Hi, we keep losing orders from plasterers, tilers and painters because we have nothing to mix their buckets with. I want a hand-held electric paddle mixer, sold with one paddle, at about 30,000 a year. Stiff mortar wants slow and strong: no more than 550 rpm unloaded and at least 20 N m. Paint wants 650 to 900 rpm. They should be able to start gently and adjust the speed without letting go, and not have to hold the switch in through a ten-minute batch. At full torque, neither hand should have to hold back more than 120 N.

It runs on 230 V, often from a small generator, so 1,600 W at most, and it has to be safe without an earth. EN 62841 for hand-held tools applies. Expect plaster dust, splashes and gloves. Keep it under 6 kg with the paddle, not counting the cord, under 1.05 m long and under 320 mm wide, so it fits the van racks. The paddle has to go through a 170 mm pail opening and reach the floor of a 500 mm deep tub with the machine staying above the rim. Customers already own paddles with an M14 x 2 male thread, 18 mm long, and a 22 mm hexagon, so those must fit. I'd like 100 hours of mixing before any repair, a fifth of it at full torque.

Factory cost should stay below 60 euros, because the shops sell these at around 150. We're a normal power-tool firm: welding, plating, presses, plastics and rubber moulding, machining, gear cutting, heat treatment, casting, sheet metal and circuit assembly are in house or nearby, and we can get forgings, sintered parts, extrusions, motors and standard parts from suppliers. Tell me what you'd build.

**Design reasoning**

**What the bucket asks of the machine**

I size the drive for 25 N m at the paddle, a quarter above the brief. The hands must hold the same torque. A motor of 1,400 W draws 1,400 / 230 = 6.1 A and leaves a small generator some margin. I take 21,000 rpm as its unloaded speed.

**Design decisions**

1. **Two gears, not electronics alone.** A single gear that reaches 650 rpm has a ratio of 32.3, and needs 25 / 32.3 = 0.77 N m from the motor. It would have to give that with its voltage turned down for mortar. A low gear of 45.6 needs 0.55 N m at full voltage, or about 0.62 N m with gear losses. So there are two gears, and a dial for gentle starts.

2. **Three reduction stages.** Two equal stages for 550 rpm need about 6.2 each. With a 10-tooth pinion of module 1.25, the last wheel would be 77 mm across, too big for a case as wide as the motor. Three stages keep it to 45 mm:
   - Low: 38/8 x 32/12 x 36/10 = 45.6, so 460 rpm.
   - High: 38/8 x 27/17 x 36/10 = 27.2, so 773 rpm.

3. **Grips 252 mm apart, in a closed frame round the motor.** The 120 N limit asks for at least 25 / 0.12 = 208 mm between the hands. Grips close to the motor, with 35 mm for the fingers, would be about 185 mm apart and give 135 N. A rear grip with one long side handle could meet the limit, but the hand on the axis would carry most of the weight. At 252 mm each hand holds 99 N, and the frame is 287 mm wide.

4. **Metal for the gearbox, nylon for the rest.** The gear housing and middle cover are aluminium A380 with 3 mm walls, so that the bearing seats can be bored accurately. The motor housing, rear cover and handle are flame-retardant PA6-GF30. A metal motor housing would be heavier and need another insulating layer round the stator. An insulating sleeve also separates the armature core from its shaft.

5. **The change happens in the middle stage.** A double gear slides 15 mm on a keyed shaft, moved by a fork on a selector at the side of the case. One pair leaves mesh after 6 mm and the other enters after 7 mm, so both can never engage together. A sprung ball holds each end position. The entering tooth ends are pointed, to turn each other into mesh at standstill.

6. **The second shaft is 10 mm thick.** The final pinion's root diameter is 10.4 mm, and the double gear's seat must lie below it for the hob to pass. The shaft therefore bends noticeably, and the pinion has a 0.2° lead correction to offset this. At 25 N m the final teeth carry 25 / 0.0225 = 1,110 N over 14 mm of face.

7. **A 42CrMo4 spindle with the customers' thread.** It has an M14 x 2 socket and 22 mm flats. One 6002 ball bearing takes paddle thrust both ways, through shoulders and retaining rings. A 22 x 32 x 7 lip seal keeps grease in and mortar out.

8. **Simple phase control.** Speed feedback and soft start would need a sensor and more electronics, and the cost aim rules them out. The triac is cooled through a 58 x 46 mm heat sink, whose edges lie in the inlet air behind the motor. I estimate 224 V down to 100 V at the dial. The switch is a dust-tight 12 A double-pole unit, and the potentiometer is sealed.

9. **Trigger in one grip, dial in the other.** Both work without letting go. A pin pushed across the squeezed trigger lodges in a catch for long batches; a second squeeze frees it.

10. **A paddle that reaches 594 mm.** The body is 344 mm long, so the tub and the rack allow 500 to 706 mm. The rod is 13 mm hexagonal S355, where 25 N m gives 25,000 / (0.188 x 13³) = about 61 MPa. Two right-handed ribbons, 122 mm across, lift the mix. A 140 mm ring at the bottom keeps them off the tub.

**How each family is made at 30,000 a year**

- Gear housing and middle cover: die cast, then machined. They need draft, even walls and stock at the seats.
- Nylon pieces: injection moulded, with slides only where side openings demand them.
- Bearing boot and cord sleeve: moulded rubber.
- Gears and toothed shafts: 16MnCr5, turned, hobbed, case hardened to 60 HRC and ground on the seats. They need room for the hob.
- Spindle: turned, milled, hardened and ground. Lock pin: cold headed, then turned. Springs: coiled. Speed board: assembled and soldered.
- Shift plate, heat sink and paddle cross bars: stamped. Gasket and felt: die cut.
- Paddle end: cold headed. Rod sawn, ribbons and ring bent, all welded in a jig and zinc plated.
- Bought: wound motor parts, brushes, switch, potentiometer, triac, bearings, seals, keys, rings, springs' wire, screws, and the cord with its moulded plug.

**From bare casting to finished mixer**

1. Fit the front bearings, bore ring and seal in the gear housing.
2. Push the spindle in through the seal; add its ring, key, gear and second ring.
3. Insert both gear shafts together with the shift plate; add detent, felt and selector.
4. Pack with grease; add dowels, gasket and middle cover.
5. Turn the balanced rotor, with fan and bearings, into mesh.
6. Screw the stator into the motor housing and add the baffle.
7. Fit the controls and cord in the front handle shell, lay in the motor housing, wire up and close with the rear shell. Add brush holders and board.
8. Slide this unit over the rotor and drive four long screws.
9. Fit the brushes, set the lowest speed, close the rear cover and screw in the paddle.

**Verdict against the brief**

- Speeds: met by calculation, 460 and 773 rpm, about 3% less at the dial's top setting. The motor speed is to be tested.
- Torque: drive sized for 25 N m; motor output to be tested.
- Hand force: 99 N at 25 N m, but missed in a jam. The model has no slip clutch, so a jam can kick harder. Before release it needs one, tested to slip above the brief's 20 N m and below 120 x 0.252 = 30 N m. Its place in the gear train, its friction faces and its spring have to be worked out, so that it keeps within these limits when worn.
- Gentle start, thumb adjustment and lock-on: provided. The lowest speed is to be tested.
- Power: met, 1,400 W.
- Mass: met, 5.1 kg with paddle.
- Length and width: met, 938 and 287 mm.
- Pail and tub: met, 140 mm across and 594 mm of reach.
- Customers' paddles: met; the thread is 24 mm deep for their 18 mm.
- 100 hours: to be tested. The final and low gear pairs are close to their pitting limit; their safety over 100 / 5 = 20 hours at full torque has to be worked out, and their faces widened if it falls short. Shaft bending cuts the front needle bearing to an estimated 200 h at full torque.
- EN 62841: the cord guard's length is met. Five cord diameters are 5 x 7.5 = 37.5 mm, and the tapered sleeve projects 40 mm; a plain collar of 11 mm would fall 26.5 mm short. The rest, including the sleeve's bending test and the lock-on, is to be tested.
- Safe without an earth: not shown yet. The nylon housing and the armature's sleeve are drawn, but creepage distances have to be worked out and the insulation tested at high voltage.
- Dust and splashes: to be tested.
- Gloves: to be tested. I estimate 25 N to shift, and now and then tooth points meet and the spindle must be turned by hand.
- Cost: not costed, so the 60 euros stay open until suppliers' prices and our own process times are added up. Simple phase control, bought motor parts, and repeated bearings and screws serve it.

Other trade-offs: protection from overload is missed. The model has no thermal cut-out, so a long overload can burn the winding. Before release the winding needs one, proved in overload tests, that can't let a locked-on mixer restart as it cools. Its kind and place have to be worked out: one that holds itself open needs a small current, which the triac may not pass, and its temperature must spare the armature as well as the field. The six sockets in the grips have only 0.2 mm of room on diameter and may bind in some shells. That stays open: they must be widened to suit the shells' moulding tolerance. One spindle ring must be pushed on deep inside the housing.

design.py (build123d, millimetres) builds the pieces and their assembly, and ends with product, the parts list, where each made piece names the folder of its shop programs. Part 1 of 2:

FILE: design.py
"""Hand-held two-speed paddle mixer: 230 V, 1400 W, class II (no earth), 460 and 770 rpm from a motor speed of 21,000."""

import functools
import math
from collections import namedtuple

from build123d import *

# In the pieces z runs along the spindle toward the paddle, x across to the speed wheel's grip, and y up.

CUT = Mode.SUBTRACT
AXIS_HEIGHT, MOTOR_DROP = 185, 17
VOLTS, WATTS = 230, 1400
PRESS, TIGHT, PLAY, DRAFT = 0.03, 0.005, 0.3, 0.6  # interference under hubs and at bearing rings

# Gears, shafts and bearings; z = 0 is the gear housing's joint face
Gear = namedtuple("Gear", "module teeth shift helix z0 z1 addendum", defaults=[1])  # a short addendum keeps a hardened tip blunt
ROTOR_PINION, HELICAL_GEAR = Gear(0.8, 8, 0.4, -15, 0, 10.5, 0.8), Gear(0.8, 38, -0.4, 15, 0, 9)  # the thrust draws the rotor onto its front bearing
LOW_PINION, LOW_WHEEL = Gear(1, 12, 0.3, 0, 9.5, 22.5), Gear(1, 32, -0.3, 0, 0, 8)
HIGH_PINION, HIGH_WHEEL = Gear(1, 17, 0, 0, 49.5, 56), Gear(1, 27, 0, 0, 20, 26)
FINAL_PINION, SPINDLE_GEAR = Gear(1.25, 10, 0.4, 0.2, 56, 72.5, 0.8), Gear(1.25, 36, -0.4, 0, 0, 14)  # a lead correction on the pinion offsets the shafts' bending
PINION_ENDS = [(LOW_PINION, LOW_PINION.z1, 1), (HIGH_PINION, HIGH_PINION.z0, -1)]  # the ends that slide into mesh, and the way they face
WHEEL_ENDS = [(HIGH_WHEEL, HIGH_WHEEL.z1, 1), (LOW_WHEEL, LOW_WHEEL.z0, -1)]
BACKLASH, SECOND_ANGLE, POINT_LAND, POINT_R, POINT_SINK = 0.06, -100, 0.04, 1, 0.1
BEARING_608, BEARING_609, BEARING_6002, NEEDLES, SEAL = (8, 22, 7), (9, 24, 7), (15, 32, 9), (8, 12, 10), (22, 32, 7)
SEAT_608, SEAT_6002, NEEDLE_SEAT = BEARING_608[1] - 2 * TIGHT, BEARING_6002[1] - 2 * TIGHT, NEEDLES[1] - PRESS  # M7, M7, R6
SLIP_608, SLIP_609, SEAL_SEAT = (b[1] + 2 * TIGHT for b in (BEARING_608, BEARING_609, SEAL))  # H7: nothing is pressed home through its balls
NEEDLE_DEPTH, NEEDLE_SINK, LEAD_IN, WASHER, WASHER_SEAT = 11, 0.4, 0.4, (8.1, 14, 0.5), (14.2, 0.3)  # DIN 988
O_RING, O_GROOVE_D, O_GROOVE, O_RING_Z = 1.5, 26.4, 2, -16.3
SEAT_D, GEAR_SEAT_D, GEAR_Z, GEAR_LENGTH, MAIN_BEARING_Z, ROTOR_BEARING_Z = 10, 13, 58, 21, 96, -20
RING_13, RING_15, RING_32 = (12.4, 17, 1), (14.3, 19, 1), (33.7, 27, 1.2)  # DIN 471 and 472: groove, free edge, thickness
RING_GROOVE, RELIEF_D = 1.1, 16  # the relief clears a bearing's inner ring
SEAL_LEAD, SEAL_LEAD_ANGLE = 1, 30  # a cone on the spindle opens the seal's lip, DIN 3760
KEY, KEY_LENGTH, KEY_SEAT, KEY_Z = 3, 40, 1.8, 33  # DIN 6885
WOODRUFF, WOODRUFF_HIGH, WOODRUFF_D, WOODRUFF_SEAT, WOODRUFF_Z = 5, 6.5, 16, 4.5, 68  # DIN 6888
DOUBLE_KEYWAY, SPINDLE_KEYWAY = (KEY + 0.1, SEAT_D / 2 + 1.4), (WOODRUFF + 0.05, GEAR_SEAT_D / 2 + 2.3)
FORK_GROOVE_D, FORK_GROOVE, FORK_GROOVE_Z, HUB_D = 17, 3.5, 12, 24
CORE_SEAT_D, FAN_SEAT_D, SHOULDER_D = 14, 12, 11  # the rotor's first critical speed lies above 25,000 rpm
KNURL_D, KNURL_Z, RUN_OUT_D, RUN_OUT_Z, RUN_OUT_R = FAN_SEAT_D + 0.1, -38, 5.2, -6.5, 1.5

# Gearbox; outlines are half width, half height, the place of the corner's centre, and its radius
FLANGE, FLANGE_T, CAST_WALL, GASKET_T, GASKET_FREE = (41.5, 46, 34, 5.5), 10, 3, 0.5, 0.6
CASE = [(0, -53, 55), (37.5, -41, 20), (37.5, 2, 8), (26, 10, 5), (26, 24.5, 7), (0, 29.7, 55)]  # corners and their radii
CASE_TAPER, CASE_FLOOR, NECK_ROOT, NECK_END, NECK_D, NECK_RIB, BLEND = 0.94, 74, 84, 116, 40, 22, 1.6
COVER_BACK, VENT_Z, VENT_WIDTH, LUG_R, LUG_HIGH = -22, -15, 52, 41.7, 3
DOWELS, DOWEL, DOWEL_SLIP, BOLT_HOLE, PINION_HOLE = [(-24.5, -55.5), (35, 8)], (4, 12), 4.03, 5.5, 9.5
NOSE_END, NOSE_D, SPANNER, FLATS_LENGTH = 136, 25, 22, 12
THREAD, THREAD_PITCH, THREAD_DEPTH, TAP_DRILL_DEPTH, COUNTERBORE = 14, 2, 24, 28, (14.5, 3)  # M14 x 2 paddle thread
# Gear selector
SHIFT, SELECTOR, SELECTOR_R, TONGUE_D, SELECTOR_Y, SELECTOR_Z, PAD_X = 15, (44, 20, 8), 2.5, 13, -14, 54, 38.5
FELT_T, SOLE, FELT_RIM, SPIGOT_Z = 2, 1.3, 2.2, 0.5  # the soft felt seal, free and squeezed, round its spigot
STEM, STEM_AT, PEG_AT, SCREW_AT, SCREW_SEAT, DETENT_AT, RAIL_X, RAIL_Z = (14, 7), -3, -5, 0.5, 9, (16, 6.2), 32, 22
PLATE_T, PLATE_WIDTH, PLATE_LENGTH, BALL_D, DIMPLE, POCKET, THUMB_RIBS = 3, 14, 24, 4, 0.8, 7, (8, 12, 16)

# Motor; z = 0 is the housing's front rim
MOTOR_CASE, MOUTH, WALL = (40.5, 40.5, 21, 17.7), (38, 38, 16, 20.5), 2.5
SEAM_Z, SEAM_INSET, CAP_LENGTH, BRUSH_Z = -145, 1.5, 41, -125
RATING_PLATE, RATING_PLATE_Z = (28, 46, 0.3), -83
EAR_Z, EAR_T, EAR_HOLE, LEAD_Z, LEAD_AT, LEAD_D = -15, 4, (26, 58), -21, (30.5, 21), 5.5
STATOR_D, STACK, COIL_END, ARMATURE_D, COMMUTATOR_D, COMMUTATOR_Z = 70, (-97, -42), 14, 42, 28, -132
WEB, CUP_D, CUP_FLOOR, WINDOW_D, SLINGER = (BRUSH_Z - 1.5, BRUSH_Z + 1.5), 34, -137, 66, (24.5, 1.5)
STATOR_SCREW_Y, CAP_SCREW_Y, BAFFLE_Z, FAN_Z, TAIL_Z = 30.5, 26, -17, -1, -148
HOLDER_D, HOLDER_X, HOLDER_GROOVE_X, GUIDE_END, CAP_THREAD = 18, (15.5, 22, 43), 30, 38, 14
BRUSH, BRUSH_PLATE, CAP_T, CAP_SLOT = (10.4, 6.9, 19.2), (12, 0.5), 4.5, (10, 1.6, 1.3)
HOLDER_POST_Z, BOOT_D, BOOT_BORE, BOOT_LENGTH, BOOT_SEAT, BOOT_FLOOR, BOOT_HOLE = -142, 26.2, 21.3, 6, 26, 1, 16
PIP_D, PIP_R, PIP_FREE, PIP_FITTED = 2.4, 10, 2.8, 2.5
FAN_D, FAN_HUB, BLADES, BLADE, EYE_D = 64, 8, 15, (15, 1.6, 10), 50
INLETS, INLET_X, INLET_WIDTH, PARTITION_Y = [(19.5, 31.5), (25, 30.5), (30.5, 26)], 8, 4, 15.7  # each slot's y and outer end
SINK, SINK_X, SINK_Z, SPACER, BOARD = (58, 46, 1.5), 16, -154, (3.2, 6, 8), (58, 28, 1.6)
TERMINAL_X, TERMINAL_PITCH, PIN_HOLE = 24, 5.08, 1.3
TRIAC_AT, TRIAC_LEGS, TRIAC_LEG_Z, TRIAC_TAB = (17, 8.7), [(-15, 2.54), (-19, 0), (-15, -2.54)], 2.7, 1.3  # TO-220: A1, A2, gate
PILOT, SMALL_PILOT, SCREW_HOLE, SMALL_HOLE, BOSS_D, SMALL_BOSS_D, WELL_D, SCREW_FLOOR = 3.2, 2.4, 4.3, 3.2, 8.4, 6.2, 8.4, 3

# Handle; z = 0 is the seam of its collar. Rows round one half of the frame:
# inner edge x, y; outer edge x, y; depth behind and before the seam; how full the section is
FRAME = [(-20, 45, -20, 73, 15, 15, 2), (0, 45, 0, 73, 15, 15, 2), (20, 45, 20, 73, 15, 15, 2), (42, 45, 36, 73, 15, 16, 2),
         (65, 53, 51, 80, 18, 19, 2), (85, 66, 70, 94, 17, 21, 2), (101, 69, 97, 97, 14, 17, 2.2), (108, 67, 124, 98, 15, 18, 2.3),
         (109, 64, 144, 90, 15, 19, 2.5), (109, 57, 143, 62, 27, 24, 2.6), (109, 40, 143, 40, 21, 28, 2.6), (109, 19, 143, 19, 20, 26, 2.6),
         (110, -2, 142, -2, 20, 17, 2.3), (110, -29, 142, -29, 20, 15, 2.2), (110, -54, 142, -58, 18, 15, 2.2), (109, -63, 139, -88, 16, 16, 2.1),
         (102, -65, 108, -98, 15, 15, 2), (85, -59, 76, -85, 13, 16, 2), (62, -50, 54, -76, 13, 15, 2), (41, -45, 36, -73, 14, 15, 2),
         (20, -45, 20, -73, 15, 15, 2), (0, -45, 0, -73, 15, 15, 2), (-20, -45, -20, -73, 15, 15, 2)]
SHELL, RIB, GRIP_X, COLLAR, COLLAR_Z = 2.8, 1.8, 126, (47.5, 55, 32, 13.5), (-11.5, 13)
GRIP_SCREWS, BOSS_REACH = [(118, 78), (GRIP_X, -27), (107, -80)], 32
LIP, REBATE, BOSS_GAP = (1.45, 2.65, 3), (1.35, 4.6, 4), 0.1  # their faces, from the skin, and their height
DECK_Z, DECK_T, DECK_WALL, DECK_EARS, SPOUT = -42, 2, 1.5, [(135, 20.5), (128, 64)], (108, 112.7)  # lock base and wheel housing
OUTLET_D, OUTLET_Y, OUTLET_Z, SLEEVE_NECK, SLEEVE_BORE, SLEEVE_HEAD, SLEEVE_LENGTH = 29, -96, -16.5, 15, 7, 5, 40  # guards over five cord diameters
CORD_D, PLUG_D, PLUG_AT, CORD_WAY = 7.5, 36, (-70, 190), [[-70, 90, 6], [-62, -60, 4], [-55, -110, 4.5]]  # 3 m of cord, drawn short
CLAMP_Y, CLAMP_Z, CLAMP_PITCH, CLAMP_T, CLAMP_GAP = -55, -21.5, 14.6, 4, 6
# Trigger; y and z from its pivot
TRIGGER = [(24, -3), (55.5, -3), (55.5, 7), (50.5, 32), (40, 31.3), (27, 31.5), (23.5, 16)]
TRIGGER_ROOM = [(26, -3), (53.5, -3), (53.3, 7), (49, 29.3), (28.7, 29.3), (26.3, 17)]
TRIGGER_WIDTH, TAIL_WIDTH, TAIL_R, LOCK_AT, LOCK_D, BUTTON_D, BUTTON_OUT = 22, 10, 3, (42, 24), 4, 6.5, 4
DISH_AT, DISH_D, DISH_DEPTH, SHROUD_Y, SHROUD_Z, SHROUD_LENGTH = (41, 32), 30, 0.5, 41.5, -17, 32.3
PIVOT_Y, PIVOT_Z, PIVOT, SQUEEZE, LOCK_PUSH, LOCK_FLOOR = 2, -29.5, (4, 16), 7, 3.6, -1.7
LOCK_NECK, LOCK_HEAD, LOCK_POINT, LOCK_TIP, LOCK_BACK = 2.8, 1.3, 0.9, 4.8, 1.7  # locked, the trigger lets back so many degrees
CATCH_X, CATCH_T, CATCH_WIDTH, CATCH_EYE = 6.1, 1.4, 9.4, 4.7
CLIP, CLIP_AT = (3.2, 7, 0.6, 2.7), -0.2  # DIN 6799
SWITCH, SWITCH_Y, SWITCH_POCKET, PLUNGER_Y, PLUNGER_D, PLUNGER_TRAVEL, SPRING_GUIDE = (21.5, 28, 15), 44, 6, 34, 3.8, 4.5, 6
SWITCH_RIB_Y = 8  # from the switch's middle
WHEEL_AT, WHEEL_Z, WHEEL_D, WHEEL_T, WHEEL_FLUTES, WHEEL_WINDOW = (121, 42), -47.5, 30, 6, 30, 26
POT_D, POT_HIGH, POT_SHAFT, POT_FLAT, POT_BUSH, POT_NUT, WHEEL_HUB = 12, 7, 6, 1.5, (8, 4.5), (11, 2), (-6, 0.5)  # M8 x 0.75
WIRE_D, WIRE_WAY = 2.2, [(116, 66), (109, 73), (97, 78), (78, 74), (58, 64), (34, 66.5), (24, 66.5)]
COLLAR_WAY = [(15, 65), (5, 56), (5, 47), (26, 41), (36, 35), (40.5, 27)]
# Springs: wire, outside, active coils, free and fitted length
TRIGGER_SPRING, LOCK_SPRING, DETENT_SPRING = (0.7, 8, 4.5, 19, 11), (0.5, 5.6, 3.5, 10.5, 7.5), (0.45, 3.8, 3, 6.2, 3.8)
BRUSH_SPRING = (0.4, 6.5, 8, 26, GUIDE_END - COMMUTATOR_D / 2 - BRUSH[2])

# Paddle; z = 0 is the spindle's nose
STUD, HEXAGON, SOCKET_D, SOCKET_AF, SOCKET_END, ROD_AF, ROD_Z, ROD_LENGTH, PADDLE_TURN = 18, 10, 21.5, 13.1, 14, 13, 5, 588, 67
RIBBON, RIBBON_R, RIBBON_PITCH, RIBBON_Z = (13, 4), 54.5, 135, 453
HOOP_D, HOOP, HOOP_Z, BAR_T, BAR_WIDTH, BAR_HUB = 140, (3, 8), 590, 5, 12, 28


def tan(degrees):
    return math.tan(math.radians(degrees))


def polar(r, degrees, about=(0, 0)):
    return about[0] + r * math.cos(math.radians(degrees)), about[1] + r * math.sin(math.radians(degrees))


def heading(a, b):
    return math.degrees(math.atan2(b[1] - a[1], b[0] - a[0]))


def pitch_r(gear):
    return gear.module * gear.teeth / 2 / math.cos(math.radians(gear.helix))


def tip_d(gear):
    return 2 * (pitch_r(gear) + gear.module * (gear.addendum + gear.shift))


def root_r(gear):
    return pitch_r(gear) + gear.module * (gear.shift - 1.25)


def vee_depth(gear):
    """Square vees in the ends of the gaps, and a chamfer on the tips, leave each tooth a point on its pitch circle."""
    return pitch_r(gear) * math.sin(math.pi / gear.teeth) - POINT_LAND / 2


def apex(a, from_a, b, from_b):
    """The third corner of a triangle, left of the way from a to b."""
    base = math.dist(a, b)
    return polar(from_a, heading(a, b) + math.degrees(math.acos((base**2 + from_a**2 - from_b**2) / (2 * base * from_a))), a)


def ease(value, start, end):
    t = min(max((value - start) / (end - start), 0), 1)
    return t * t * (3 - 2 * t)


def seam(x, y):
    """Where the handle's shells meet: level at the collar, swept back to the slanted grips."""
    return (OUTLET_Z - 30.5 * ease(y, -85, 45)) * ease(abs(x) + 12 * ease(y, 40, 105), 42, 114)


CENTRE, MOTOR_AT = (0, 0), (0, -MOTOR_DROP)
SECOND_AT = polar(pitch_r(FINAL_PINION) + pitch_r(SPINDLE_GEAR), SECOND_ANGLE)
FIRST_AT = apex(MOTOR_AT, pitch_r(ROTOR_PINION) + pitch_r(HELICAL_GEAR), SECOND_AT, pitch_r(LOW_PINION) + pitch_r(LOW_WHEEL))
CORNERS = [(i * FLANGE[2], j * FLANGE[2]) for i in (-1, 1) for j in (-1, 1)]
BOLTS = [(x, y - MOTOR_DROP) for x, y in CORNERS]
LUGS, GREASE_POCKETS = [polar(LUG_R, a, MOTOR_AT) for a in range(45, 360, 90)], [polar(10, a, MOTOR_AT) for a in (45, 135, 180)]
EAR_SCREWS = [(i * EAR_HOLE[0], j * EAR_HOLE[1]) for i in (-1, 1) for j in (-1, 1)]
SHELL_SCREWS = EAR_SCREWS + [(i * x, y) for i in (-1, 1) for x, y in GRIP_SCREWS]
STATOR_SCREWS, CAP_SCREWS = ([(0, -y), (0, y)] for y in (STATOR_SCREW_Y, CAP_SCREW_Y))
CLAMP_SCREWS = [(-GRIP_X + i * CLAMP_PITCH / 2, CLAMP_Y) for i in (-1, 1)]
SINK_SCREWS, HOLDER_SCREWS = ([(-x, 0), (x, 0)] for x in (SINK_X, HOLDER_GROOVE_X))
BASE_SCREWS, WHEEL_SCREWS = ([(i * x, y) for x, y in DECK_EARS] for i in (-1, 1))
TERMINALS = {side: [(side * TERMINAL_X, j * TERMINAL_PITCH) for j in (1, 0, -1)] for side in (1, -1)}  # L, N, field; field, wheel, wheel
TRIAC_PADS = [(TRIAC_AT[0] + x, TRIAC_AT[1] + y) for x, y in TRIAC_LEGS]
DOUBLE_Z, THRUST_Z = HIGH_PINION.z0 - HIGH_WHEEL.z0, MAIN_BEARING_Z + BEARING_6002[2]
PLATE_X, FORK_Z = RAIL_X - 0.1, DOUBLE_Z + FORK_GROOVE_Z
ARM_REACH, SPOKE_REACH = RIBBON_R + RIBBON[0] / 2, HOOP_D / 2 - HOOP[0]
SWITCH_Z, SEAL_Z, WASHER_Z = DECK_Z - DECK_T, THRUST_Z + RING_32[2], CASE_FLOOR + WASHER_SEAT[1]

# Round pieces: where each starts, then every diameter and where it ends
TAIL_SHOULDER = COVER_BACK + TAIL_Z + BEARING_608[2]
ROTOR_SHAFT = (COVER_BACK + TAIL_Z, (8 + TIGHT, TAIL_SHOULDER), (SHOULDER_D, TAIL_SHOULDER + 1), (CORE_SEAT_D + PRESS, KNURL_Z), (KNURL_D, ROTOR_BEARING_Z),
               (9 + TIGHT, RUN_OUT_Z), (RUN_OUT_D, ROTOR_PINION.z0), (tip_d(ROTOR_PINION), ROTOR_PINION.z1))  # a neck for the hob's run-out
FIRST_SHAFT = (-GASKET_T - BEARING_608[2], (8 + TIGHT, -GASKET_T), (SEAT_D + PRESS, LOW_PINION.z0), (tip_d(LOW_PINION), LOW_PINION.z1),
               (9.5, HIGH_PINION.z0), (tip_d(HIGH_PINION), HIGH_PINION.z1), (SHOULDER_D, CASE_FLOOR - PLAY), (8 - TIGHT, CASE_FLOOR + BEARING_608[2]))  # k5 and h6
SECOND_SHAFT = (-10.3, (8, WASHER[2] - GASKET_T + 0.2), (SEAT_D - 0.04, FINAL_PINION.z0), (tip_d(FINAL_PINION), FINAL_PINION.z1),
                (10.3, WASHER_Z - WASHER[2] - 0.2), (8, CASE_FLOOR + 9.8))  # plain shoulders run on the thrust washers
SPINDLE = (-10, (8, 1), (GEAR_SEAT_D - 0.02, GEAR_Z - RING_GROOVE), (RING_13[0], GEAR_Z), (GEAR_SEAT_D - 0.02, GEAR_Z + GEAR_LENGTH),
           (15, MAIN_BEARING_Z - RING_GROOVE), (RING_15[0], MAIN_BEARING_Z), (15 + TIGHT, THRUST_Z),
           (SEAL[0], NECK_END + 0.5), (NOSE_D, NOSE_END))
HELICAL_BLANK = (0, (tip_d(HELICAL_GEAR), HELICAL_GEAR.z1))
SPINDLE_BLANK = (0, (tip_d(SPINDLE_GEAR), SPINDLE_GEAR.z1), (HUB_D, GEAR_LENGTH))
DOUBLE_BLANK = (0, (tip_d(LOW_WHEEL), LOW_WHEEL.z1), (HUB_D, FORK_GROOVE_Z - FORK_GROOVE / 2), (FORK_GROOVE_D, FORK_GROOVE_Z + FORK_GROOVE / 2),
                (HUB_D, HIGH_WHEEL.z0), (tip_d(HIGH_WHEEL), HIGH_WHEEL.z1))
LOCK_PIN = (-TRIGGER_WIDTH / 2 - BUTTON_OUT, (BUTTON_D, LOCK_FLOOR - LOCK_SPRING[4]), (LOCK_D, CLIP_AT), (CLIP[0], CLIP_AT + CLIP[2] + 0.05),
            (LOCK_D, LOCK_TIP - LOCK_HEAD - CATCH_T - 2 * PLAY), (LOCK_NECK, LOCK_TIP - LOCK_HEAD), (LOCK_D, LOCK_TIP))


# Features that many pieces share


def post(spots, d, z0, z1, draft=0, mode=Mode.ADD, on=Plane.XY):
    """Round posts or holes, d across at z0, that widen toward z1 by the draft."""
    high = abs(z1 - z0)
    ends = [Plane((x, y, z0), z_dir=(0, 0, z1 - z0)) for x, y in spots]
    add([on * (Solid.make_cone(d / 2, d / 2 + high * tan(draft), high, p) if draft else Solid.make_cylinder(d / 2, high, p)) for p in ends], mode=mode)


def rib(x, y, width, length, z0, z1, draft=DRAFT, mode=Mode.ADD):
    """A block or pocket that has this size at z0 and widens toward z1 by the draft."""
    more = 2 * abs(z1 - z0) * tan(draft)
    loft([Face.make_rect(width + m, length + m, Plane((x, y, z))) for z, m in ((z0, 0), (z1, more))], ruled=True, mode=mode)


def face_at(part, z):
    return part.faces().filter_by(Plane.XY).filter_by_position(Axis.Z, z - 0.01, z + 0.01)[0]


def stepped(start, *steps):
    for d, end in steps:
        post([CENTRE], d, start, end)
        start = end


def barrel(outline, inset=0):
    """A square with bulged sides and round corners."""
    w, h, c, r = outline
    corners, crowns = [(c, -c), (c, c), (-c, c), (-c, -c), (c, -c)], [(w - r, 0), (0, h - r), (r - w, 0), (0, r - h)]
    return Face(Wire([Edge.make_three_point_arc(*p) for p in zip(corners, crowns, corners[1:])]).offset_2d(r - inset))


def barrel_loft(outline, *levels, y=0, ruled=True, mode=Mode.ADD):
    """Levels are z and inset."""
    loft([Pos(0, y, z) * barrel(outline, inset) for z, inset in levels], ruled=ruled, mode=mode)

def cut_teeth(gear):
    """Involute teeth of 20 degrees, the first on +x."""
    r, tip, width = pitch_r(gear), tip_d(gear) / 2, gear.z1 - gear.z0
    root, pressure = root_r(gear), math.atan(tan(20) / math.cos(math.radians(gear.helix)))
    base, involute = r * math.cos(pressure), lambda a: math.tan(a) - a
    half_gap = (math.pi / 2 - 2 * gear.shift * tan(20)) / gear.teeth + BACKLASH / 2 / r - involute(pressure)
    start = max(base, root + 0.1)
    flank = [(s, math.degrees(half_gap + involute(math.acos(base / s)))) for s in (start + (tip + 0.02 - start) * k / 5 for k in range(6))]
    with BuildSketch() as gap:
        with BuildLine():
            for side in (-1, 1):
                Line(polar(root, side * flank[0][1]), polar(start, side * flank[0][1]))
                Spline([polar(s, side * a) for s, a in flank])
            for s, a in ((root, flank[0][1]), flank[-1]):
                CenterArc(CENTRE, s, -a, 2 * a)
        make_face()
    twist = math.degrees(width * tan(gear.helix) / r)
    cutter = Solid.extrude_linear_with_rotation(gap.face(), CENTRE, (0, 0, width), twist) if twist else Solid.extrude(gap.face(), (0, 0, width))
    cut_gaps(gear, Pos(Z=gear.z0) * cutter)

def cut_gaps(gear, cutter):
    add([Rot(Z=(k + 0.5) * 360 / gear.teeth) * cutter for k in range(gear.teeth)], mode=CUT)


def chamfer_tips(blank, gear, end):
    chamfer(face_at(blank, end).outer_wire().edges(), tip_d(gear) / 2 - pitch_r(gear))


def point_wheel(gear, end, out):
    """Roofs on the ends of the teeth; the vees run out in the wheel's face."""
    deep = vee_depth(gear)
    with BuildSketch(Plane((root_r(gear), 0, end), x_dir=(1, 0, 0), z_dir=(0, 0, -out)), mode=Mode.PRIVATE) as vee:
        SlotCenterPoint((2 * gear.module, 0), CENTRE, 2 * deep)
    cut_gaps(gear, extrude(vee.sketch, deep - 0.02, taper=45, mode=Mode.PRIVATE))


def point_pinion(gear, end, out):
    """The same roofs on a shaft, where the vees are sunk from the tips."""
    with BuildSketch(Plane.YZ.offset(root_r(gear) - POINT_SINK), mode=Mode.PRIVATE) as vee, Locations((0, end + out * (6 / math.sqrt(2) - vee_depth(gear)))):
        RectangleRounded(6, 6, POINT_R, rotation=45)
    cut_gaps(gear, extrude(vee.sketch, 3 * gear.module, mode=Mode.PRIVATE))


def lead_in(spots, d, mouth, way, wide=LEAD_IN):
    post(spots, d + 2 * wide, mouth, mouth + way * 4 * wide, -30, CUT)


def keyed_bore(d, width, reach):
    with BuildSketch() as bore:
        Circle(d / 2)
        Rectangle(reach, width, align=(Align.MIN, Align.CENTER))
    extrude(bore.sketch, 50, mode=CUT)


# Drive


def make_rotor_shaft():
    with BuildPart() as shaft:
        stepped(*ROTOR_SHAFT)
        fillet(face_at(shaft, RUN_OUT_Z).inner_wires()[0].edges(), RUN_OUT_R)
        cut_teeth(ROTOR_PINION)
    return shaft.part


def make_first_shaft():
    with BuildPart() as shaft:
        stepped(*FIRST_SHAFT)
        for pinion, end, out in PINION_ENDS:
            chamfer_tips(shaft, pinion, end)
            cut_teeth(pinion)
            point_pinion(pinion, end, out)
    return shaft.part


def make_second_shaft():
    with BuildPart() as shaft:
        stepped(*SECOND_SHAFT)
        cut_teeth(FINAL_PINION)
        with BuildSketch(Plane.YZ.offset(SEAT_D / 2 - KEY_SEAT)), Locations((0, KEY_Z)):
            SlotOverall(KEY_LENGTH, KEY, rotation=90)
        extrude(amount=KEY, mode=CUT)
    return shaft.part


def make_spindle():
    with BuildPart() as spindle:
        stepped(*SPINDLE)
        shoulder = face_at(spindle, THRUST_Z)
        chamfer(shoulder.outer_wire().edges(), SEAL_LEAD, SEAL_LEAD / tan(SEAL_LEAD_ANGLE), reference=shoulder)
        post([CENTRE], THREAD, NOSE_END, NOSE_END - THREAD_DEPTH, mode=CUT)
        post([CENTRE], THREAD - THREAD_PITCH, NOSE_END, NOSE_END - TAP_DRILL_DEPTH, mode=CUT)
        post([CENTRE], COUNTERBORE[0], NOSE_END, NOSE_END - COUNTERBORE[1], mode=CUT)  # clears the stud's run-out
        for side in (-1, 1):
            rib(0, side * SPANNER, NOSE_D, SPANNER, NOSE_END - FLATS_LENGTH, NOSE_END, 0, CUT)
        post([(GEAR_SEAT_D / 2 - WOODRUFF_SEAT + WOODRUFF_D / 2, WOODRUFF_Z)], WOODRUFF_D, -WOODRUFF / 2, WOODRUFF / 2, mode=CUT, on=Plane.XZ)
    return spindle.part


def make_helical_gear():
    with BuildPart() as gear:
        stepped(*HELICAL_BLANK)
        cut_teeth(HELICAL_GEAR)
        Hole(SEAT_D / 2)
    return gear.part


def make_double_gear():
    with BuildPart() as gear:
        stepped(*DOUBLE_BLANK)
        for wheel, end, out in WHEEL_ENDS:
            chamfer_tips(gear, wheel, end)
            cut_teeth(wheel)
            point_wheel(wheel, end, out)
        keyed_bore(SEAT_D, *DOUBLE_KEYWAY)
    return gear.part


def make_spindle_gear():
    with BuildPart() as gear:
        stepped(*SPINDLE_BLANK)
        cut_teeth(SPINDLE_GEAR)
        keyed_bore(GEAR_SEAT_D, *SPINDLE_KEYWAY)
    return gear.part


# Gearbox

ON_PAD = Plane((-PAD_X, SELECTOR_Y, SELECTOR_Z), x_dir=(0, 0, 1), z_dir=(-1, 0, 0))


def case_loft(inset, z0, z1, mode=Mode.ADD):
    corners = CASE + [(-x, y, r) for x, y, r in CASE[-2:0:-1]]
    with BuildSketch() as section:
        Polygon([c[:2] for c in corners], align=None)
        for x, y, r in corners:
            fillet(section.vertices().sort_by_distance((x, y, 0))[0], r)
        if inset:
            offset(amount=-inset)
    loft([Pos(0, 0, z0) * section.face(), Pos(0, 0, z1) * section.face().scale(CASE_TAPER, about=(0, 0, 0))], ruled=True, mode=mode)


def rail(side):
    """The face of one rail, on which the shift plate slides."""
    y = SELECTOR_Y + side * (PLATE_WIDTH / 2 - 1)
    return Face(Wire.make_polygon([(-RAIL_X, y + w, z) for w, z in ((-1, RAIL_Z), (1, RAIL_Z), (2.2, CASE_FLOOR), (-2.2, CASE_FLOOR))]))


def selector_track(mode=Mode.ADD):
    """The selector's slot and the two dimples of its detent."""
    with BuildSketch(ON_PAD.offset(RAIL_X - PAD_X)) as slot, Locations((STEM_AT - SHIFT / 2, 0)):
        SlotOverall(STEM[0] + SHIFT - 0.1, STEM[1] + 0.2)
    extrude(slot.sketch, PAD_X - RAIL_X, taper=-2, mode=mode)
    post([DETENT_AT, (DETENT_AT[0] - SHIFT, DETENT_AT[1])], 0.1, -DIMPLE - 0.78, 0, 45, mode, ON_PAD)


def make_gear_housing():
    front = CASE_FLOOR + CAST_WALL
    with BuildPart() as coring:
        barrel_loft(FLANGE, (0, CAST_WALL), (FLANGE_T - CAST_WALL, CAST_WALL + 0.45), y=-MOTOR_DROP)
        post(BOLTS + DOWELS, 12, 0, FLANGE_T, 3.5, CUT)
    with BuildPart() as housing:
        case_loft(0, FLANGE_T, front)
        fillet(housing.edges().group_by(Axis.Z)[-1], 3)
        barrel_loft(FLANGE, (0, 0), (FLANGE_T, 0.27), y=-MOTOR_DROP)
        fillet(face_at(housing, FLANGE_T).inner_wires()[0].edges(), BLEND)
        # Bearing bosses and the ribbed neck
        post([CENTRE], 2 * NECK_RIB + 2, NECK_ROOT, CASE_FLOOR, 3)
        post([CENTRE], NECK_D, NECK_END, NECK_ROOT, 1)
        fillet(face_at(housing, NECK_ROOT).edges(), BLEND / 2)
        post([FIRST_AT], BEARING_608[1] + 6, NECK_ROOT, CASE_FLOOR, 3)
        post([SECOND_AT], NEEDLES[1] + 7, NECK_ROOT + 3, CASE_FLOOR, 3)
        rib(0, 0, 2 * NECK_RIB, 4, NECK_END, NECK_ROOT, 1)
        rib(0, 0, 4, 2 * NECK_RIB, NECK_END, NECK_ROOT, 1)
        with BuildSketch(ON_PAD), Locations((FLANGE_T - SELECTOR_Z, 0)):
            Trapezoid(SELECTOR[1] + 3, front - FLANGE_T, 89.2, rotation=-90, align=(Align.CENTER, Align.MIN))
        extrude(amount=-8)
        # Inside, with two rails for the shift plate
        case_loft(CAST_WALL, 0, CASE_FLOOR, CUT)
        add(coring, mode=CUT)
        for side in (-1, 1):
            extrude(rail(side), -4)
        post([CENTRE], 31, MAIN_BEARING_Z - CAST_WALL, CASE_FLOOR, 2.2, CUT)
        post([CENTRE], 27, MAIN_BEARING_Z - CAST_WALL, MAIN_BEARING_Z, 4, CUT)
        post([CENTRE], SEAT_6002, MAIN_BEARING_Z, NECK_END, mode=CUT)
        post([CENTRE], RING_32[0], THRUST_Z, SEAL_Z + 0.1, mode=CUT)
        post([CENTRE], SEAL_SEAT, SEAL_Z, NECK_END, mode=CUT)  # the seal stops on the circlip
        shaft_seats(CASE_FLOOR, 1, SEAT_608, [SECOND_AT])
        post([SECOND_AT], WASHER_SEAT[0], CASE_FLOOR, WASHER_Z, mode=CUT)
        housing_lead_ins()
        post(BOLTS, BOLT_HOLE, 0, FLANGE_T, mode=CUT)
        post(DOWELS, DOWEL[0], 0, DOWEL[1] / 2, mode=CUT)
        selector_track(CUT)
    return housing.part


def shaft_seats(face, way, ball_seat, needles):
    post([FIRST_AT], ball_seat, face, face + way * BEARING_608[2], mode=CUT)
    post([FIRST_AT], RELIEF_D, face, face + way * (BEARING_608[2] + 0.5), mode=CUT)
    post(needles, NEEDLE_SEAT, face, face + way * NEEDLE_DEPTH, mode=CUT)


def housing_lead_ins():
    lead_in([FIRST_AT], BEARING_608[1], CASE_FLOOR, 1)
    lead_in([SECOND_AT], NEEDLES[1], WASHER_Z, 1, PLAY)
    lead_in([CENTRE], SEAL[1], NECK_END, -1, 2 * LEAD_IN)


def cover_lead_ins():
    lead_in([FIRST_AT], BEARING_608[1], -GASKET_T, -1)
    lead_in([CENTRE, SECOND_AT], NEEDLES[1], -GASKET_T, -1, PLAY)
    lead_in([MOTOR_AT], BEARING_609[1], ROTOR_BEARING_Z, 1)


def make_middle_cover():
    floor, seat = -GASKET_T - CAST_WALL, ROTOR_BEARING_Z + BEARING_609[2]
    with BuildPart() as fan_room:
        barrel_loft(FLANGE, (COVER_BACK, CAST_WALL), (floor, CAST_WALL + 0.75), y=-MOTOR_DROP)
        post(BOLTS, 15.6, COVER_BACK, floor, 2.3, CUT)
        post(DOWELS, 11, -11, floor, 3.5, CUT)
        post([MOTOR_AT], BEARING_609[1] + 7, ROTOR_BEARING_Z, floor, 2.3, CUT)
        post([FIRST_AT], BEARING_608[1] + 6, -10.5, floor, 3.5, CUT)
        post([CENTRE, SECOND_AT], NEEDLES[1] + 6, -13.5, floor, 3, CUT)
    with BuildPart() as cover:
        barrel_loft(FLANGE, (-GASKET_T, 0), (COVER_BACK, 0.45), y=-MOTOR_DROP)
        add(fan_room, mode=CUT)
        with BuildSketch(Plane.XY.offset(COVER_BACK)), Locations(MOTOR_AT), PolarLocations(FLANGE[0], 4):  # air outlets
            Rectangle(16, VENT_WIDTH)
        extrude(amount=VENT_Z - COVER_BACK, taper=5, mode=CUT)
        post(LUGS, 2.6, COVER_BACK, COVER_BACK - LUG_HIGH, -3)
        shaft_seats(-GASKET_T, -1, SLIP_608, [CENTRE, SECOND_AT])
        post([MOTOR_AT], SLIP_609, ROTOR_BEARING_Z, seat, mode=CUT)
        post([MOTOR_AT], O_GROOVE_D, O_RING_Z - O_GROOVE / 2, O_RING_Z + O_GROOVE / 2, mode=CUT)  # an O-ring keeps the warm bearing from creeping
        cover_lead_ins()
        post([MOTOR_AT], RELIEF_D, seat, seat + 0.5, mode=CUT)
        post([MOTOR_AT], PINION_HOLE, seat, 0, mode=CUT)
        post(GREASE_POCKETS, 5.5, 0, seat + CAST_WALL, -3.2, CUT)
        post(BOLTS, BOLT_HOLE, COVER_BACK, 0, mode=CUT)
        post(DOWELS, DOWEL_SLIP, 0, -GASKET_T - DOWEL[1] / 2, mode=CUT)
    return cover.part


def make_gasket():
    with BuildPart() as gasket:
        with BuildSketch():
            with Locations(MOTOR_AT):
                add(barrel(FLANGE))
                add(barrel(FLANGE, CAST_WALL), mode=CUT)
            with Locations(BOLTS + DOWELS):
                Circle(6.2)
            add(Pos(MOTOR_AT) * barrel(FLANGE), mode=Mode.INTERSECT)
            with Locations(BOLTS):
                Circle(BOLT_HOLE / 2, mode=CUT)
            with Locations(DOWELS):
                Circle(DOWEL[0] / 2 + 0.1, mode=CUT)
        extrude(amount=GASKET_FREE / 2, both=True)
    return gasket.part


def selector_outline(inset=0):
    with BuildSketch() as outline:
        RectangleRounded(SELECTOR[0] - 2 * inset, SELECTOR[1] - 2 * inset, max(SELECTOR_R - inset, 1))
        with Locations((-SELECTOR[0] / 2, 0)):
            Circle(TONGUE_D / 2 - inset)
    return outline.face()


def make_selector():
    length, width, high = SELECTOR
    foot, roof, wall = PLATE_X - PAD_X, high - 2, FELT_RIM + 1.2
    with BuildPart() as coring:
        rib(0, 0, length - 2 * wall, width - 2 * wall, roof, 0, 1)
        post([(SCREW_AT, 0)], 10, 0, roof, DRAFT, CUT)
        post([DETENT_AT], 8, 0, roof, DRAFT, CUT)
    with BuildPart() as selector:
        with BuildSketch(Plane.XY.offset(SOLE)):
            RectangleRounded(length, width, SELECTOR_R)
        extrude(amount=high - SOLE, taper=1.5)
        fillet(selector.edges().group_by(Axis.Z)[-1], 1)
        with BuildSketch(Plane.XY.offset(high)), Locations([(i * x, 0) for i in (-1, 1) for x in THUMB_RIBS]):  # thumb ribs
            SlotOverall(width - 3, 2.4, rotation=90)
        extrude(amount=0.8, taper=20)
        post([(-length / 2, 0)], TONGUE_D, SOLE, SOLE + 2)  # tongue over the slot
        # Spigot for the felt, stem, screw hole and the detent's pocket
        extrude(Pos(Z=SPIGOT_Z) * selector_outline(FELT_RIM), SOLE - SPIGOT_Z)
        add(coring, mode=CUT)
        with BuildSketch(Plane.XY.offset(SPIGOT_Z)) as stem, Locations((STEM_AT, 0)):
            SlotOverall(*STEM)
        extrude(stem.sketch, foot - SPIGOT_Z, taper=DRAFT)
        extrude(stem.sketch, roof - SPIGOT_Z, taper=-DRAFT)
        post([(PEG_AT, -3.2), (PEG_AT, 3.2)], 3, roof, foot, DRAFT, CUT)
        post([(PEG_AT, 0)], 2.8, foot, foot - 2)
        post([(SCREW_AT, 0)], 6.2, foot + SCREW_SEAT, high, 1, CUT)
        post([(SCREW_AT, 0)], SMALL_HOLE, foot, high, DRAFT, CUT)
        post([DETENT_AT], BALL_D + 0.15, POCKET, 0, DRAFT, CUT)
    return selector.part


def make_felt_seal():
    with BuildPart() as felt:
        with BuildSketch():
            add(selector_outline())
            add(selector_outline(FELT_RIM), mode=CUT)
            with Locations(DETENT_AT):
                Circle(BALL_D / 2 + 0.1, mode=CUT)
        extrude(amount=FELT_T / 2, both=True)
    return felt.part


def fork_outline():
    """The shift plate's fork, about the second shaft, as far as its bend."""
    x, y = 2 * PLATE_T - PLATE_X - SECOND_AT[0], SELECTOR_Y - SECOND_AT[1]
    with BuildSketch() as fork:
        Polygon((x, y - PLATE_WIDTH / 2), (x + 3, y - PLATE_WIDTH / 2), (-10, -13), (3, -13), (3, 13),
                (-13, y + PLATE_WIDTH / 2), (x, y + PLATE_WIDTH / 2), align=None)
        SlotCenterPoint((5, 0), CENTRE, FORK_GROOVE_D + 0.6, mode=CUT)
        fillet(fork.vertices().filter_by_position(Axis.X, x + 1, -1) + fork.vertices().group_by(Axis.X)[-1], 1.5)
    return fork.face()


def make_shift_plate():
    x, y, z = -PLATE_X - SECOND_AT[0], SELECTOR_Y - SECOND_AT[1], SELECTOR_Z - FORK_Z
    with BuildPart() as plate:
        extrude(fork_outline(), PLATE_T / 2, both=True)
        revolve(plate.faces().sort_by(Axis.X)[0], Axis((x + 2 * PLATE_T, 0, 1.5 * PLATE_T), (0, 1, 0)), 90)
        extrude(plate.faces().sort_by(Axis.Z)[-1], PLATE_LENGTH - 2 * PLATE_T)
        post([(y, z + PEG_AT), (y, z + SCREW_AT)], 3, x, x + PLATE_T, mode=CUT, on=Plane.YZ)
    return plate.part


# Motor


def side_holes(side, mode=Mode.ADD):
    """A brush holder's seat, the way in for the leads from that grip and, on the near side, the rating plate's recess."""
    post([(0, BRUSH_Z)], HOLDER_D, side * HOLDER_X[1], side * 50, mode=mode, on=Plane.YZ)
    post([(0, BRUSH_Z)], HOLDER_D - 2.8, side * 10, side * HOLDER_X[1], 1, mode, Plane.YZ)
    post([(LEAD_AT[1], LEAD_Z)], LEAD_D + 1, side * 30, side * 70, 1, mode, Plane.YZ)
    if side < 0:
        with BuildPart(mode=Mode.PRIVATE) as recess:
            with BuildSketch(Plane.YZ), Locations((0, RATING_PLATE_Z)):
                RectangleRounded(*RATING_PLATE[:2], 2)
            extrude(amount=-50)
            barrel_loft(MOTOR_CASE, (EAR_Z - EAR_T / 2, RATING_PLATE[2]), (SEAM_Z, SEAM_INSET + RATING_PLATE[2]), mode=CUT)
        add(recess, mode=mode)


def air_windows():
    """Four ways through the web and the cup, which lead the air over the commutator."""
    with BuildPart() as windows:
        with BuildSketch(Plane.XY.offset(WEB[1])):
            Circle(WINDOW_D / 2)
            Circle(CUP_D / 2 - 1, mode=CUT)
            Rectangle(11, WINDOW_D + 1, mode=CUT)
            Rectangle(WINDOW_D + 1, HOLDER_D + 6, mode=CUT)
        extrude(amount=CUP_FLOOR - WALL - WEB[1], taper=1)
    return windows.part

def make_motor_housing():
    ear_back = EAR_Z - EAR_T / 2
    with BuildPart() as room:
        barrel_loft(MOUTH, (0, 0), (WEB[1], 1.3))
        barrel_loft(MOUTH, (SEAM_Z - WALL, SEAM_INSET), (WEB[0], SEAM_INSET + 0.25))
        post([(i * LEAD_AT[0], LEAD_AT[1]) for i in (-1, 1)], LEAD_D, *WEB)  # these keep the leads off the rotor
        with BuildPart(mode=Mode.PRIVATE) as ribs:  # four ribs centre the stator and carry the baffle
            rib(0, 0, 100, 1.2, BAFFLE_Z, WEB[1], 0.55)
            rib(0, 0, 1.2, 100, BAFFLE_Z, WEB[1], 0.55)
            post([CENTRE], STATOR_D + 0.1, 0, STACK[0], mode=CUT)
            post([CENTRE], 66.6, WEB[1], STACK[0], DRAFT, CUT)
        add(ribs, rotation=(0, 0, 45), mode=CUT)
        post(STATOR_SCREWS, BOSS_D, STACK[0], WEB[1], DRAFT, CUT)
        post(CAP_SCREWS, BOSS_D, SEAM_Z, WEB[0], 1, CUT)
        post([(0, BRUSH_Z)], HOLDER_D + 2 * WALL, -50, 50, mode=CUT, on=Plane.YZ)
    with BuildPart() as housing:
        barrel_loft(MOTOR_CASE, (0, 0.2), (ear_back, 0), (SEAM_Z, SEAM_INSET))
        barrel_loft(MOTOR_CASE, (SEAM_Z, SEAM_INSET + 1.35), (SEAM_Z - WALL, SEAM_INSET + 1.4))
        post(CORNERS, 10.6, 0, ear_back, 0.7)
        with BuildSketch(Plane.XY.offset(ear_back)):  # ears for the handle
            RectangleRounded(2 * EAR_HOLE[0] + 12, 2 * EAR_HOLE[1] + 12, 6)
        extrude(amount=EAR_T)
        add(room, mode=CUT)
        # An open cup round the commutator carries the rear bearing in its boot
        post([CENTRE], CUP_D + 2 * WALL, CUP_FLOOR - WALL, WEB[1], 1)
        post([CENTRE], BOOT_SEAT + 2 * WALL, TAIL_Z - PIP_FITTED - 2, TAIL_Z + 9, 1)
        post(SINK_SCREWS, SMALL_BOSS_D, SINK_Z, TAIL_Z + 9, DRAFT)
        post(SINK_SCREWS, SMALL_PILOT, SINK_Z, TAIL_Z + 8, -DRAFT, CUT)
        post([CENTRE], CUP_D, CUP_FLOOR, WEB[1], 1, CUT)
        post([CENTRE], CUP_D + 6, WEB[1], STACK[0], 1, CUT)
        add(air_windows(), mode=CUT)
        post([CENTRE], BOOT_SEAT, TAIL_Z - PIP_FITTED, BRUSH_Z, DRAFT, CUT)
        lead_in([CENTRE], BOOT_SEAT, CUP_FLOOR, -1, 1)
        post(HOLDER_SCREWS, SMALL_BOSS_D, HOLDER_POST_Z, BRUSH_Z, 1)
        post(HOLDER_SCREWS, SMALL_PILOT, HOLDER_POST_Z, BRUSH_Z, -DRAFT, CUT)
        for side in (-1, 1):
            side_holes(side, CUT)
        post(CORNERS, 4, 0, ear_back, -DRAFT, CUT)
        post(EAR_SCREWS, SCREW_HOLE, 0, ear_back, mode=CUT)
        post(STATOR_SCREWS, PILOT, STACK[0], WEB[1], -DRAFT, CUT)
        post(CAP_SCREWS, PILOT, SEAM_Z, WEB[0], -DRAFT, CUT)
    return housing.part


def make_bearing_boot():  # 80 Shore A, drawn free: bearing and seat squeeze its wall 15%
    with BuildPart() as boot:
        post([CENTRE], BOOT_D, -BOOT_FLOOR, BOOT_LENGTH, DRAFT)
        chamfer(boot.edges().group_by(Axis.Z)[0], 0.8)
        post([CENTRE], BOOT_BORE, 0, BOOT_LENGTH, mode=CUT)
        Hole(BOOT_HOLE / 2)
        post([polar(PIP_R, a) for a in range(0, 360, 60)], PIP_D, -BOOT_FLOOR, -PIP_FREE, -3)  # press the rotor onto its front bearing
    return boot.part


def make_rear_cover():
    end = -CAP_LENGTH
    with BuildPart() as room:
        barrel_loft(MOTOR_CASE, (0, SEAM_INSET + WALL), (end + WALL, SEAM_INSET + WALL + 0.9))
        fillet(room.edges().group_by(Axis.Z)[0], 1.5)
        barrel_loft(MOTOR_CASE, (0, SEAM_INSET + 1.2), (-WALL - PLAY, SEAM_INSET + 1.25))
        post(CAP_SCREWS, WELL_D + 3.6, 0, end, 0.7, CUT)
        for side in (-1, 1):  # with the heat sink, two walls shut the board off from the inlet air
            rib(0, side * PARTITION_Y, 2 * MOTOR_CASE[0], 1.2, SINK_Z - SINK[2] - PLAY - SEAM_Z, end, mode=CUT)
    with BuildPart() as cover:
        barrel_loft(MOTOR_CASE, (0, SEAM_INSET), (end, SEAM_INSET + 1))
        fillet(cover.edges().group_by(Axis.Z)[0], 4)
        add(room, mode=CUT)
        post(CAP_SCREWS, WELL_D, -SCREW_FLOOR, end, 0.7, CUT)
        post(CAP_SCREWS, SCREW_HOLE, 0, end, mode=CUT)
        with BuildSketch(Plane.XY.offset(end)):  # air inlets
            for y, reach in INLETS:
                with GridLocations(reach + INLET_X, 2 * y, 2, 2):
                    SlotOverall(reach - INLET_X, INLET_WIDTH)
        extrude(amount=WALL + PLAY, mode=CUT)
    return cover.part


def make_fan():
    with BuildPart() as fan:
        post([CENTRE], FAN_D, 0, -2)
        post([CENTRE], FAN_SEAT_D + 6, -FAN_HUB, 0, 1)
        with BuildSketch(Plane.XY.offset(-2)), PolarLocations((FAN_D - BLADE[0] - 1) / 2, BLADES):
            Rectangle(*BLADE[:2])
        extrude(amount=-BLADE[2], taper=1)
        Hole(FAN_SEAT_D / 2)
    return fan.part


def make_baffle():
    high = -BAFFLE_Z - LUG_HIGH - 0.2
    with BuildPart() as baffle:
        barrel_loft(MOUTH, (0, 0.4), (high, 0.2))
        barrel_loft(MOUTH, (RIB, 2.2), (high, 2), mode=CUT)
        post([CENTRE], EYE_D, -6, 0, 2)
        post([CENTRE], EYE_D - 2 * RIB, -6, RIB, 2, CUT)
    return baffle.part


def make_heat_sink():  # gives the triac's 6 W to the inlet air
    with BuildPart() as sink:
        with BuildSketch() as outline:
            Rectangle(*SINK[:2])
            with Locations(CAP_SCREWS):
                Circle(WELL_D / 2 + 3, mode=CUT)
            fillet(outline.vertices(), 3)
            with Locations(SINK_SCREWS):
                Circle(SMALL_HOLE / 2, mode=CUT)
            with Locations(TRIAC_AT):
                Circle(SMALL_PILOT / 2, mode=CUT)
        extrude(amount=SINK[2])
    return sink.part


def make_board():
    with BuildPart() as board:
        with BuildSketch():
            Rectangle(*BOARD[:2])
            with Locations(SINK_SCREWS):
                Circle(SMALL_HOLE / 2, mode=CUT)
            with Locations(TERMINALS[1] + TERMINALS[-1] + TRIAC_PADS):
                Circle(PIN_HOLE / 2, mode=CUT)
        extrude(amount=BOARD[2])
    return board.part


# Handle


def full_round(angle, n):
    """A point of the unit circle, made fuller by n."""
    c, s = polar(1, angle)
    return polar((abs(c) ** n + abs(s) ** n) ** (-1 / n), angle)


def frame_section(row, inset):
    x0, y0, x1, y1, back, front, n = row
    middle, across, points = Vector(x0 + x1, y0 + y1) / 2, Vector(x1 - x0, y1 - y0) / 2, []
    for angle in range(-135, 226, 15):
        c, s = full_round(angle, n)
        x, y, _ = middle + across * (1 - inset / across.length) * c
        steep = math.hypot(1, seam(x + 0.5, y) - seam(x - 0.5, y))
        points.append((x, y, seam(x, y) + ((front if s > 0 else back) - inset * steep) * s))
    return Wire([Edge.make_spline(points[k:k + 7], parameters=list(range(7))) for k in (0, 6, 12, 18)])


def frame_rows():
    return [[((1 - t) ** 2 * a + (1 + 2 * t - 2 * t * t) * b + t * t * c) / 2 for a, b, c in zip(*three)]
            for three in zip(FRAME, FRAME[1:], FRAME[2:]) for t in (0.25, 0.75)]


@functools.cache
def handle_body(inset):
    """Frame, collar and cord outlet as one solid, so far inside the skin."""
    with BuildPart() as body:
        barrel_loft(COLLAR, (COLLAR_Z[0] + inset, inset + 0.8), (0, inset), (COLLAR_Z[1] - inset, inset + 1), ruled=False)
        fillet(body.edges().group_by(Axis.Z)[0] + body.edges().group_by(Axis.Z)[-1], 4 - inset)
        add(Solid.make_loft([frame_section(row, inset) for row in frame_rows()]))
        split(bisect_by=Plane.YZ)
        mirror(about=Plane.YZ)
        post([(OUTLET_Z, -GRIP_X)], OUTLET_D - 2 * inset, OUTLET_Y + inset, OUTLET_Y + 26, -2, on=Plane.ZX)
        if not inset:  # raised rims round the speed wheel and the trigger
            with BuildSketch(Plane.YZ.offset(WHEEL_AT[0] - 9.5)), Locations((WHEEL_AT[1], WHEEL_Z + DECK_T / 2)):
                SlotOverall(42, 18)
            extrude(amount=-4, taper=40)
            with BuildSketch(Plane.XY.offset(SHROUD_Z)), Locations((-GRIP_X, SHROUD_Y)):
                RectangleRounded(TRIGGER_WIDTH + 2 * WALL, SHROUD_LENGTH + 2 * WALL, 4)
            extrude(amount=-19, taper=-4)
            fillet(face_at(body, SHROUD_Z).edges(), 1)
    return body.part


def beyond_seam(side, shift=0):
    """What lies past the seam, seen from the front (1) or rear (-1) shell."""
    strips, sections = [range(x, x + 25, 6) for x in range(-180, 180, 24)], []
    for y in range(-130, 131, 10):
        near = [Edge.make_spline([(x, y, seam(x, y) + side * shift) for x in xs], parameters=list(xs)) for xs in strips]
        sections.append(Wire(near + Wire.make_polygon([near[-1] @ 1, (180, y, -side * 150), (-180, y, -side * 150), near[0] @ 0], close=False).edges()))
    return Solid.make_loft(sections)


def seam_bead(outer, inner, high):
    """A band between two depths under the skin, along both edges of the frame and the collar's sides, that stands so high behind the seam."""
    def section(edge, opposite):
        across, points = (opposite - edge).normalized(), []
        for angle in range(180, 361, 30):
            c, s = full_round(angle, 3)
            x, y, _ = edge + across * (outer + (inner - outer) * (1 + c) / 2)
            points.append((x, y, seam(x, y) + 0.5 + (high + 0.5) * s))
        return Wire([Edge.make_spline(points, parameters=list(range(7))), Edge.make_line(points[-1], points[0])])

    with BuildPart() as bead:
        for a, b in ((0, 2), (2, 0)):
            add(Solid.make_loft([section(Vector(row[a:a + 2]), Vector(row[b:b + 2])) for row in frame_rows()]))
        extrude(barrel(COLLAR, (outer + inner) / 2), 8, both=True, mode=CUT)
        Box(2 * EAR_HOLE[0] + 16 - inner, 2 * EAR_HOLE[1], 20, mode=CUT)
        with BuildPart() as side:
            barrel_loft(COLLAR, (1, outer), (-high, outer + 0.1))
            barrel_loft(COLLAR, (1, inner), (-high, inner - 0.1), mode=CUT)
            Box(4 * COLLAR[0], 2 * MOTOR_CASE[1] + inner, 20, mode=Mode.INTERSECT)
        split(bisect_by=Plane.YZ)
        mirror(about=Plane.YZ)
        rib(-GRIP_X, OUTLET_Y, OUTLET_D - outer - inner, 36, OUTLET_Z - 8, OUTLET_Z + 8, 0, CUT)
    return bead.part


def shell_openings():
    """Ways for the motor with its bosses and ears, the cord sleeve and the speed wheel, half in each shell."""
    with BuildPart() as openings:
        barrel_loft(MOTOR_CASE, (-20, -PLAY), (20, -PLAY))
        post(CORNERS, 11.6, 1, 20)
        Box(2 * EAR_HOLE[0] + 13, 2 * EAR_HOLE[1] - 13, EAR_T + 2 * PLAY)
        post([(OUTLET_Z, -GRIP_X)], SLEEVE_NECK, OUTLET_Y - 1, OUTLET_Y + SHELL + 1, on=Plane.ZX)
        rib(WHEEL_AT[0] - 10, WHEEL_AT[1], 12, WHEEL_WINDOW, WHEEL_Z - WHEEL_T / 2 - 0.5, DECK_Z + 0.1, 0)
    return openings.part


def shell_hollow(side, fittings):
    """The inside of one half of the handle, round its fittings, and all that lies past its seam.
    The rims close on each other, and the front one's lip stands in a rebate of the rear one."""
    with BuildPart() as hollow:
        add([handle_body(SHELL), beyond_seam(side), shell_openings()])
        if side > 0:
            add(seam_bead(*LIP) - shell_openings(), mode=CUT)
        else:
            add(seam_bead(*REBATE))
        add(fittings, mode=CUT)
    return hollow.part


def front_hollow():
    x = -GRIP_X
    with BuildPart() as fittings:
        for side in (-1, 1):  # seats of the trigger's pivot
            rib(x + side * (TAIL_WIDTH / 2 + 1.6), PIVOT_Y, 2.4, 8, PIVOT_Z - PIVOT[0] / 2, 0)
        rib(x, PIVOT_Y, 20, PIVOT[0] + 0.2, PIVOT_Z, PIVOT_Z - 5, 0, CUT)
        post([(PIVOT_Y, PIVOT_Z)], PIVOT[0] + 0.2, x - 10, x + 10, mode=CUT, on=Plane.YZ)
        rib(x, PIVOT_Y + 18, TAIL_WIDTH, RIB, PIVOT_Z + TAIL_R, 0)  # the trigger rests here
        rib(x, CLAMP_Y, 28, 3, CLAMP_Z + CLAMP_GAP, 10)  # saddle of the cord clamp
        for spots, z in ((CLAMP_SCREWS, CLAMP_Z), (BASE_SCREWS + WHEEL_SCREWS, DECK_Z)):
            post(spots, SMALL_BOSS_D, z, z + BOSS_REACH, 1)
            post(spots, SMALL_PILOT, z, z + BOSS_REACH, -DRAFT, CUT)
        for u, v in [(i * u, v) for i in (-1, 1) for u, v in WIRE_WAY[2:5:2]]:  # forks hold the leads clear of the seam
            rib(u, v, RIB, 9, seam(u, v), 20)
            rib(u, v, 2 * RIB, WIRE_D, seam(u, v) + 6.5, seam(u, v) - 1, mode=CUT)
        for spot in SHELL_SCREWS:  # bosses; in the grips they have a socket for those of the rear shell
            z = seam(*spot) + EAR_T / 2
            post([spot], WELL_D + 4, z if spot in EAR_SCREWS else seam(*spot), z + BOSS_REACH, 1)
            post([spot], BOSS_D + 0.2, z, z - 2.5, 2, CUT)
            post([spot], SCREW_HOLE, z, z + SCREW_FLOOR, mode=CUT)
    return shell_hollow(1, fittings.part)


def front_pockets():
    """Wells for the screws, and the trigger's opening."""
    with BuildPart() as pockets:
        for spot in SHELL_SCREWS:
            post([spot], WELL_D, seam(*spot) + EAR_T / 2 + SCREW_FLOOR, seam(*spot) + BOSS_REACH, 1)
        rib(-GRIP_X, SHROUD_Y, TRIGGER_WIDTH + PLAY, SHROUD_LENGTH, PIVOT_Z - TAIL_R - 2, 0)
    return pockets.part


def make_front_shell():
    with BuildPart() as shell:
        add(handle_body(0))
        add([front_hollow(), front_pockets()], mode=CUT)
    return shell.part
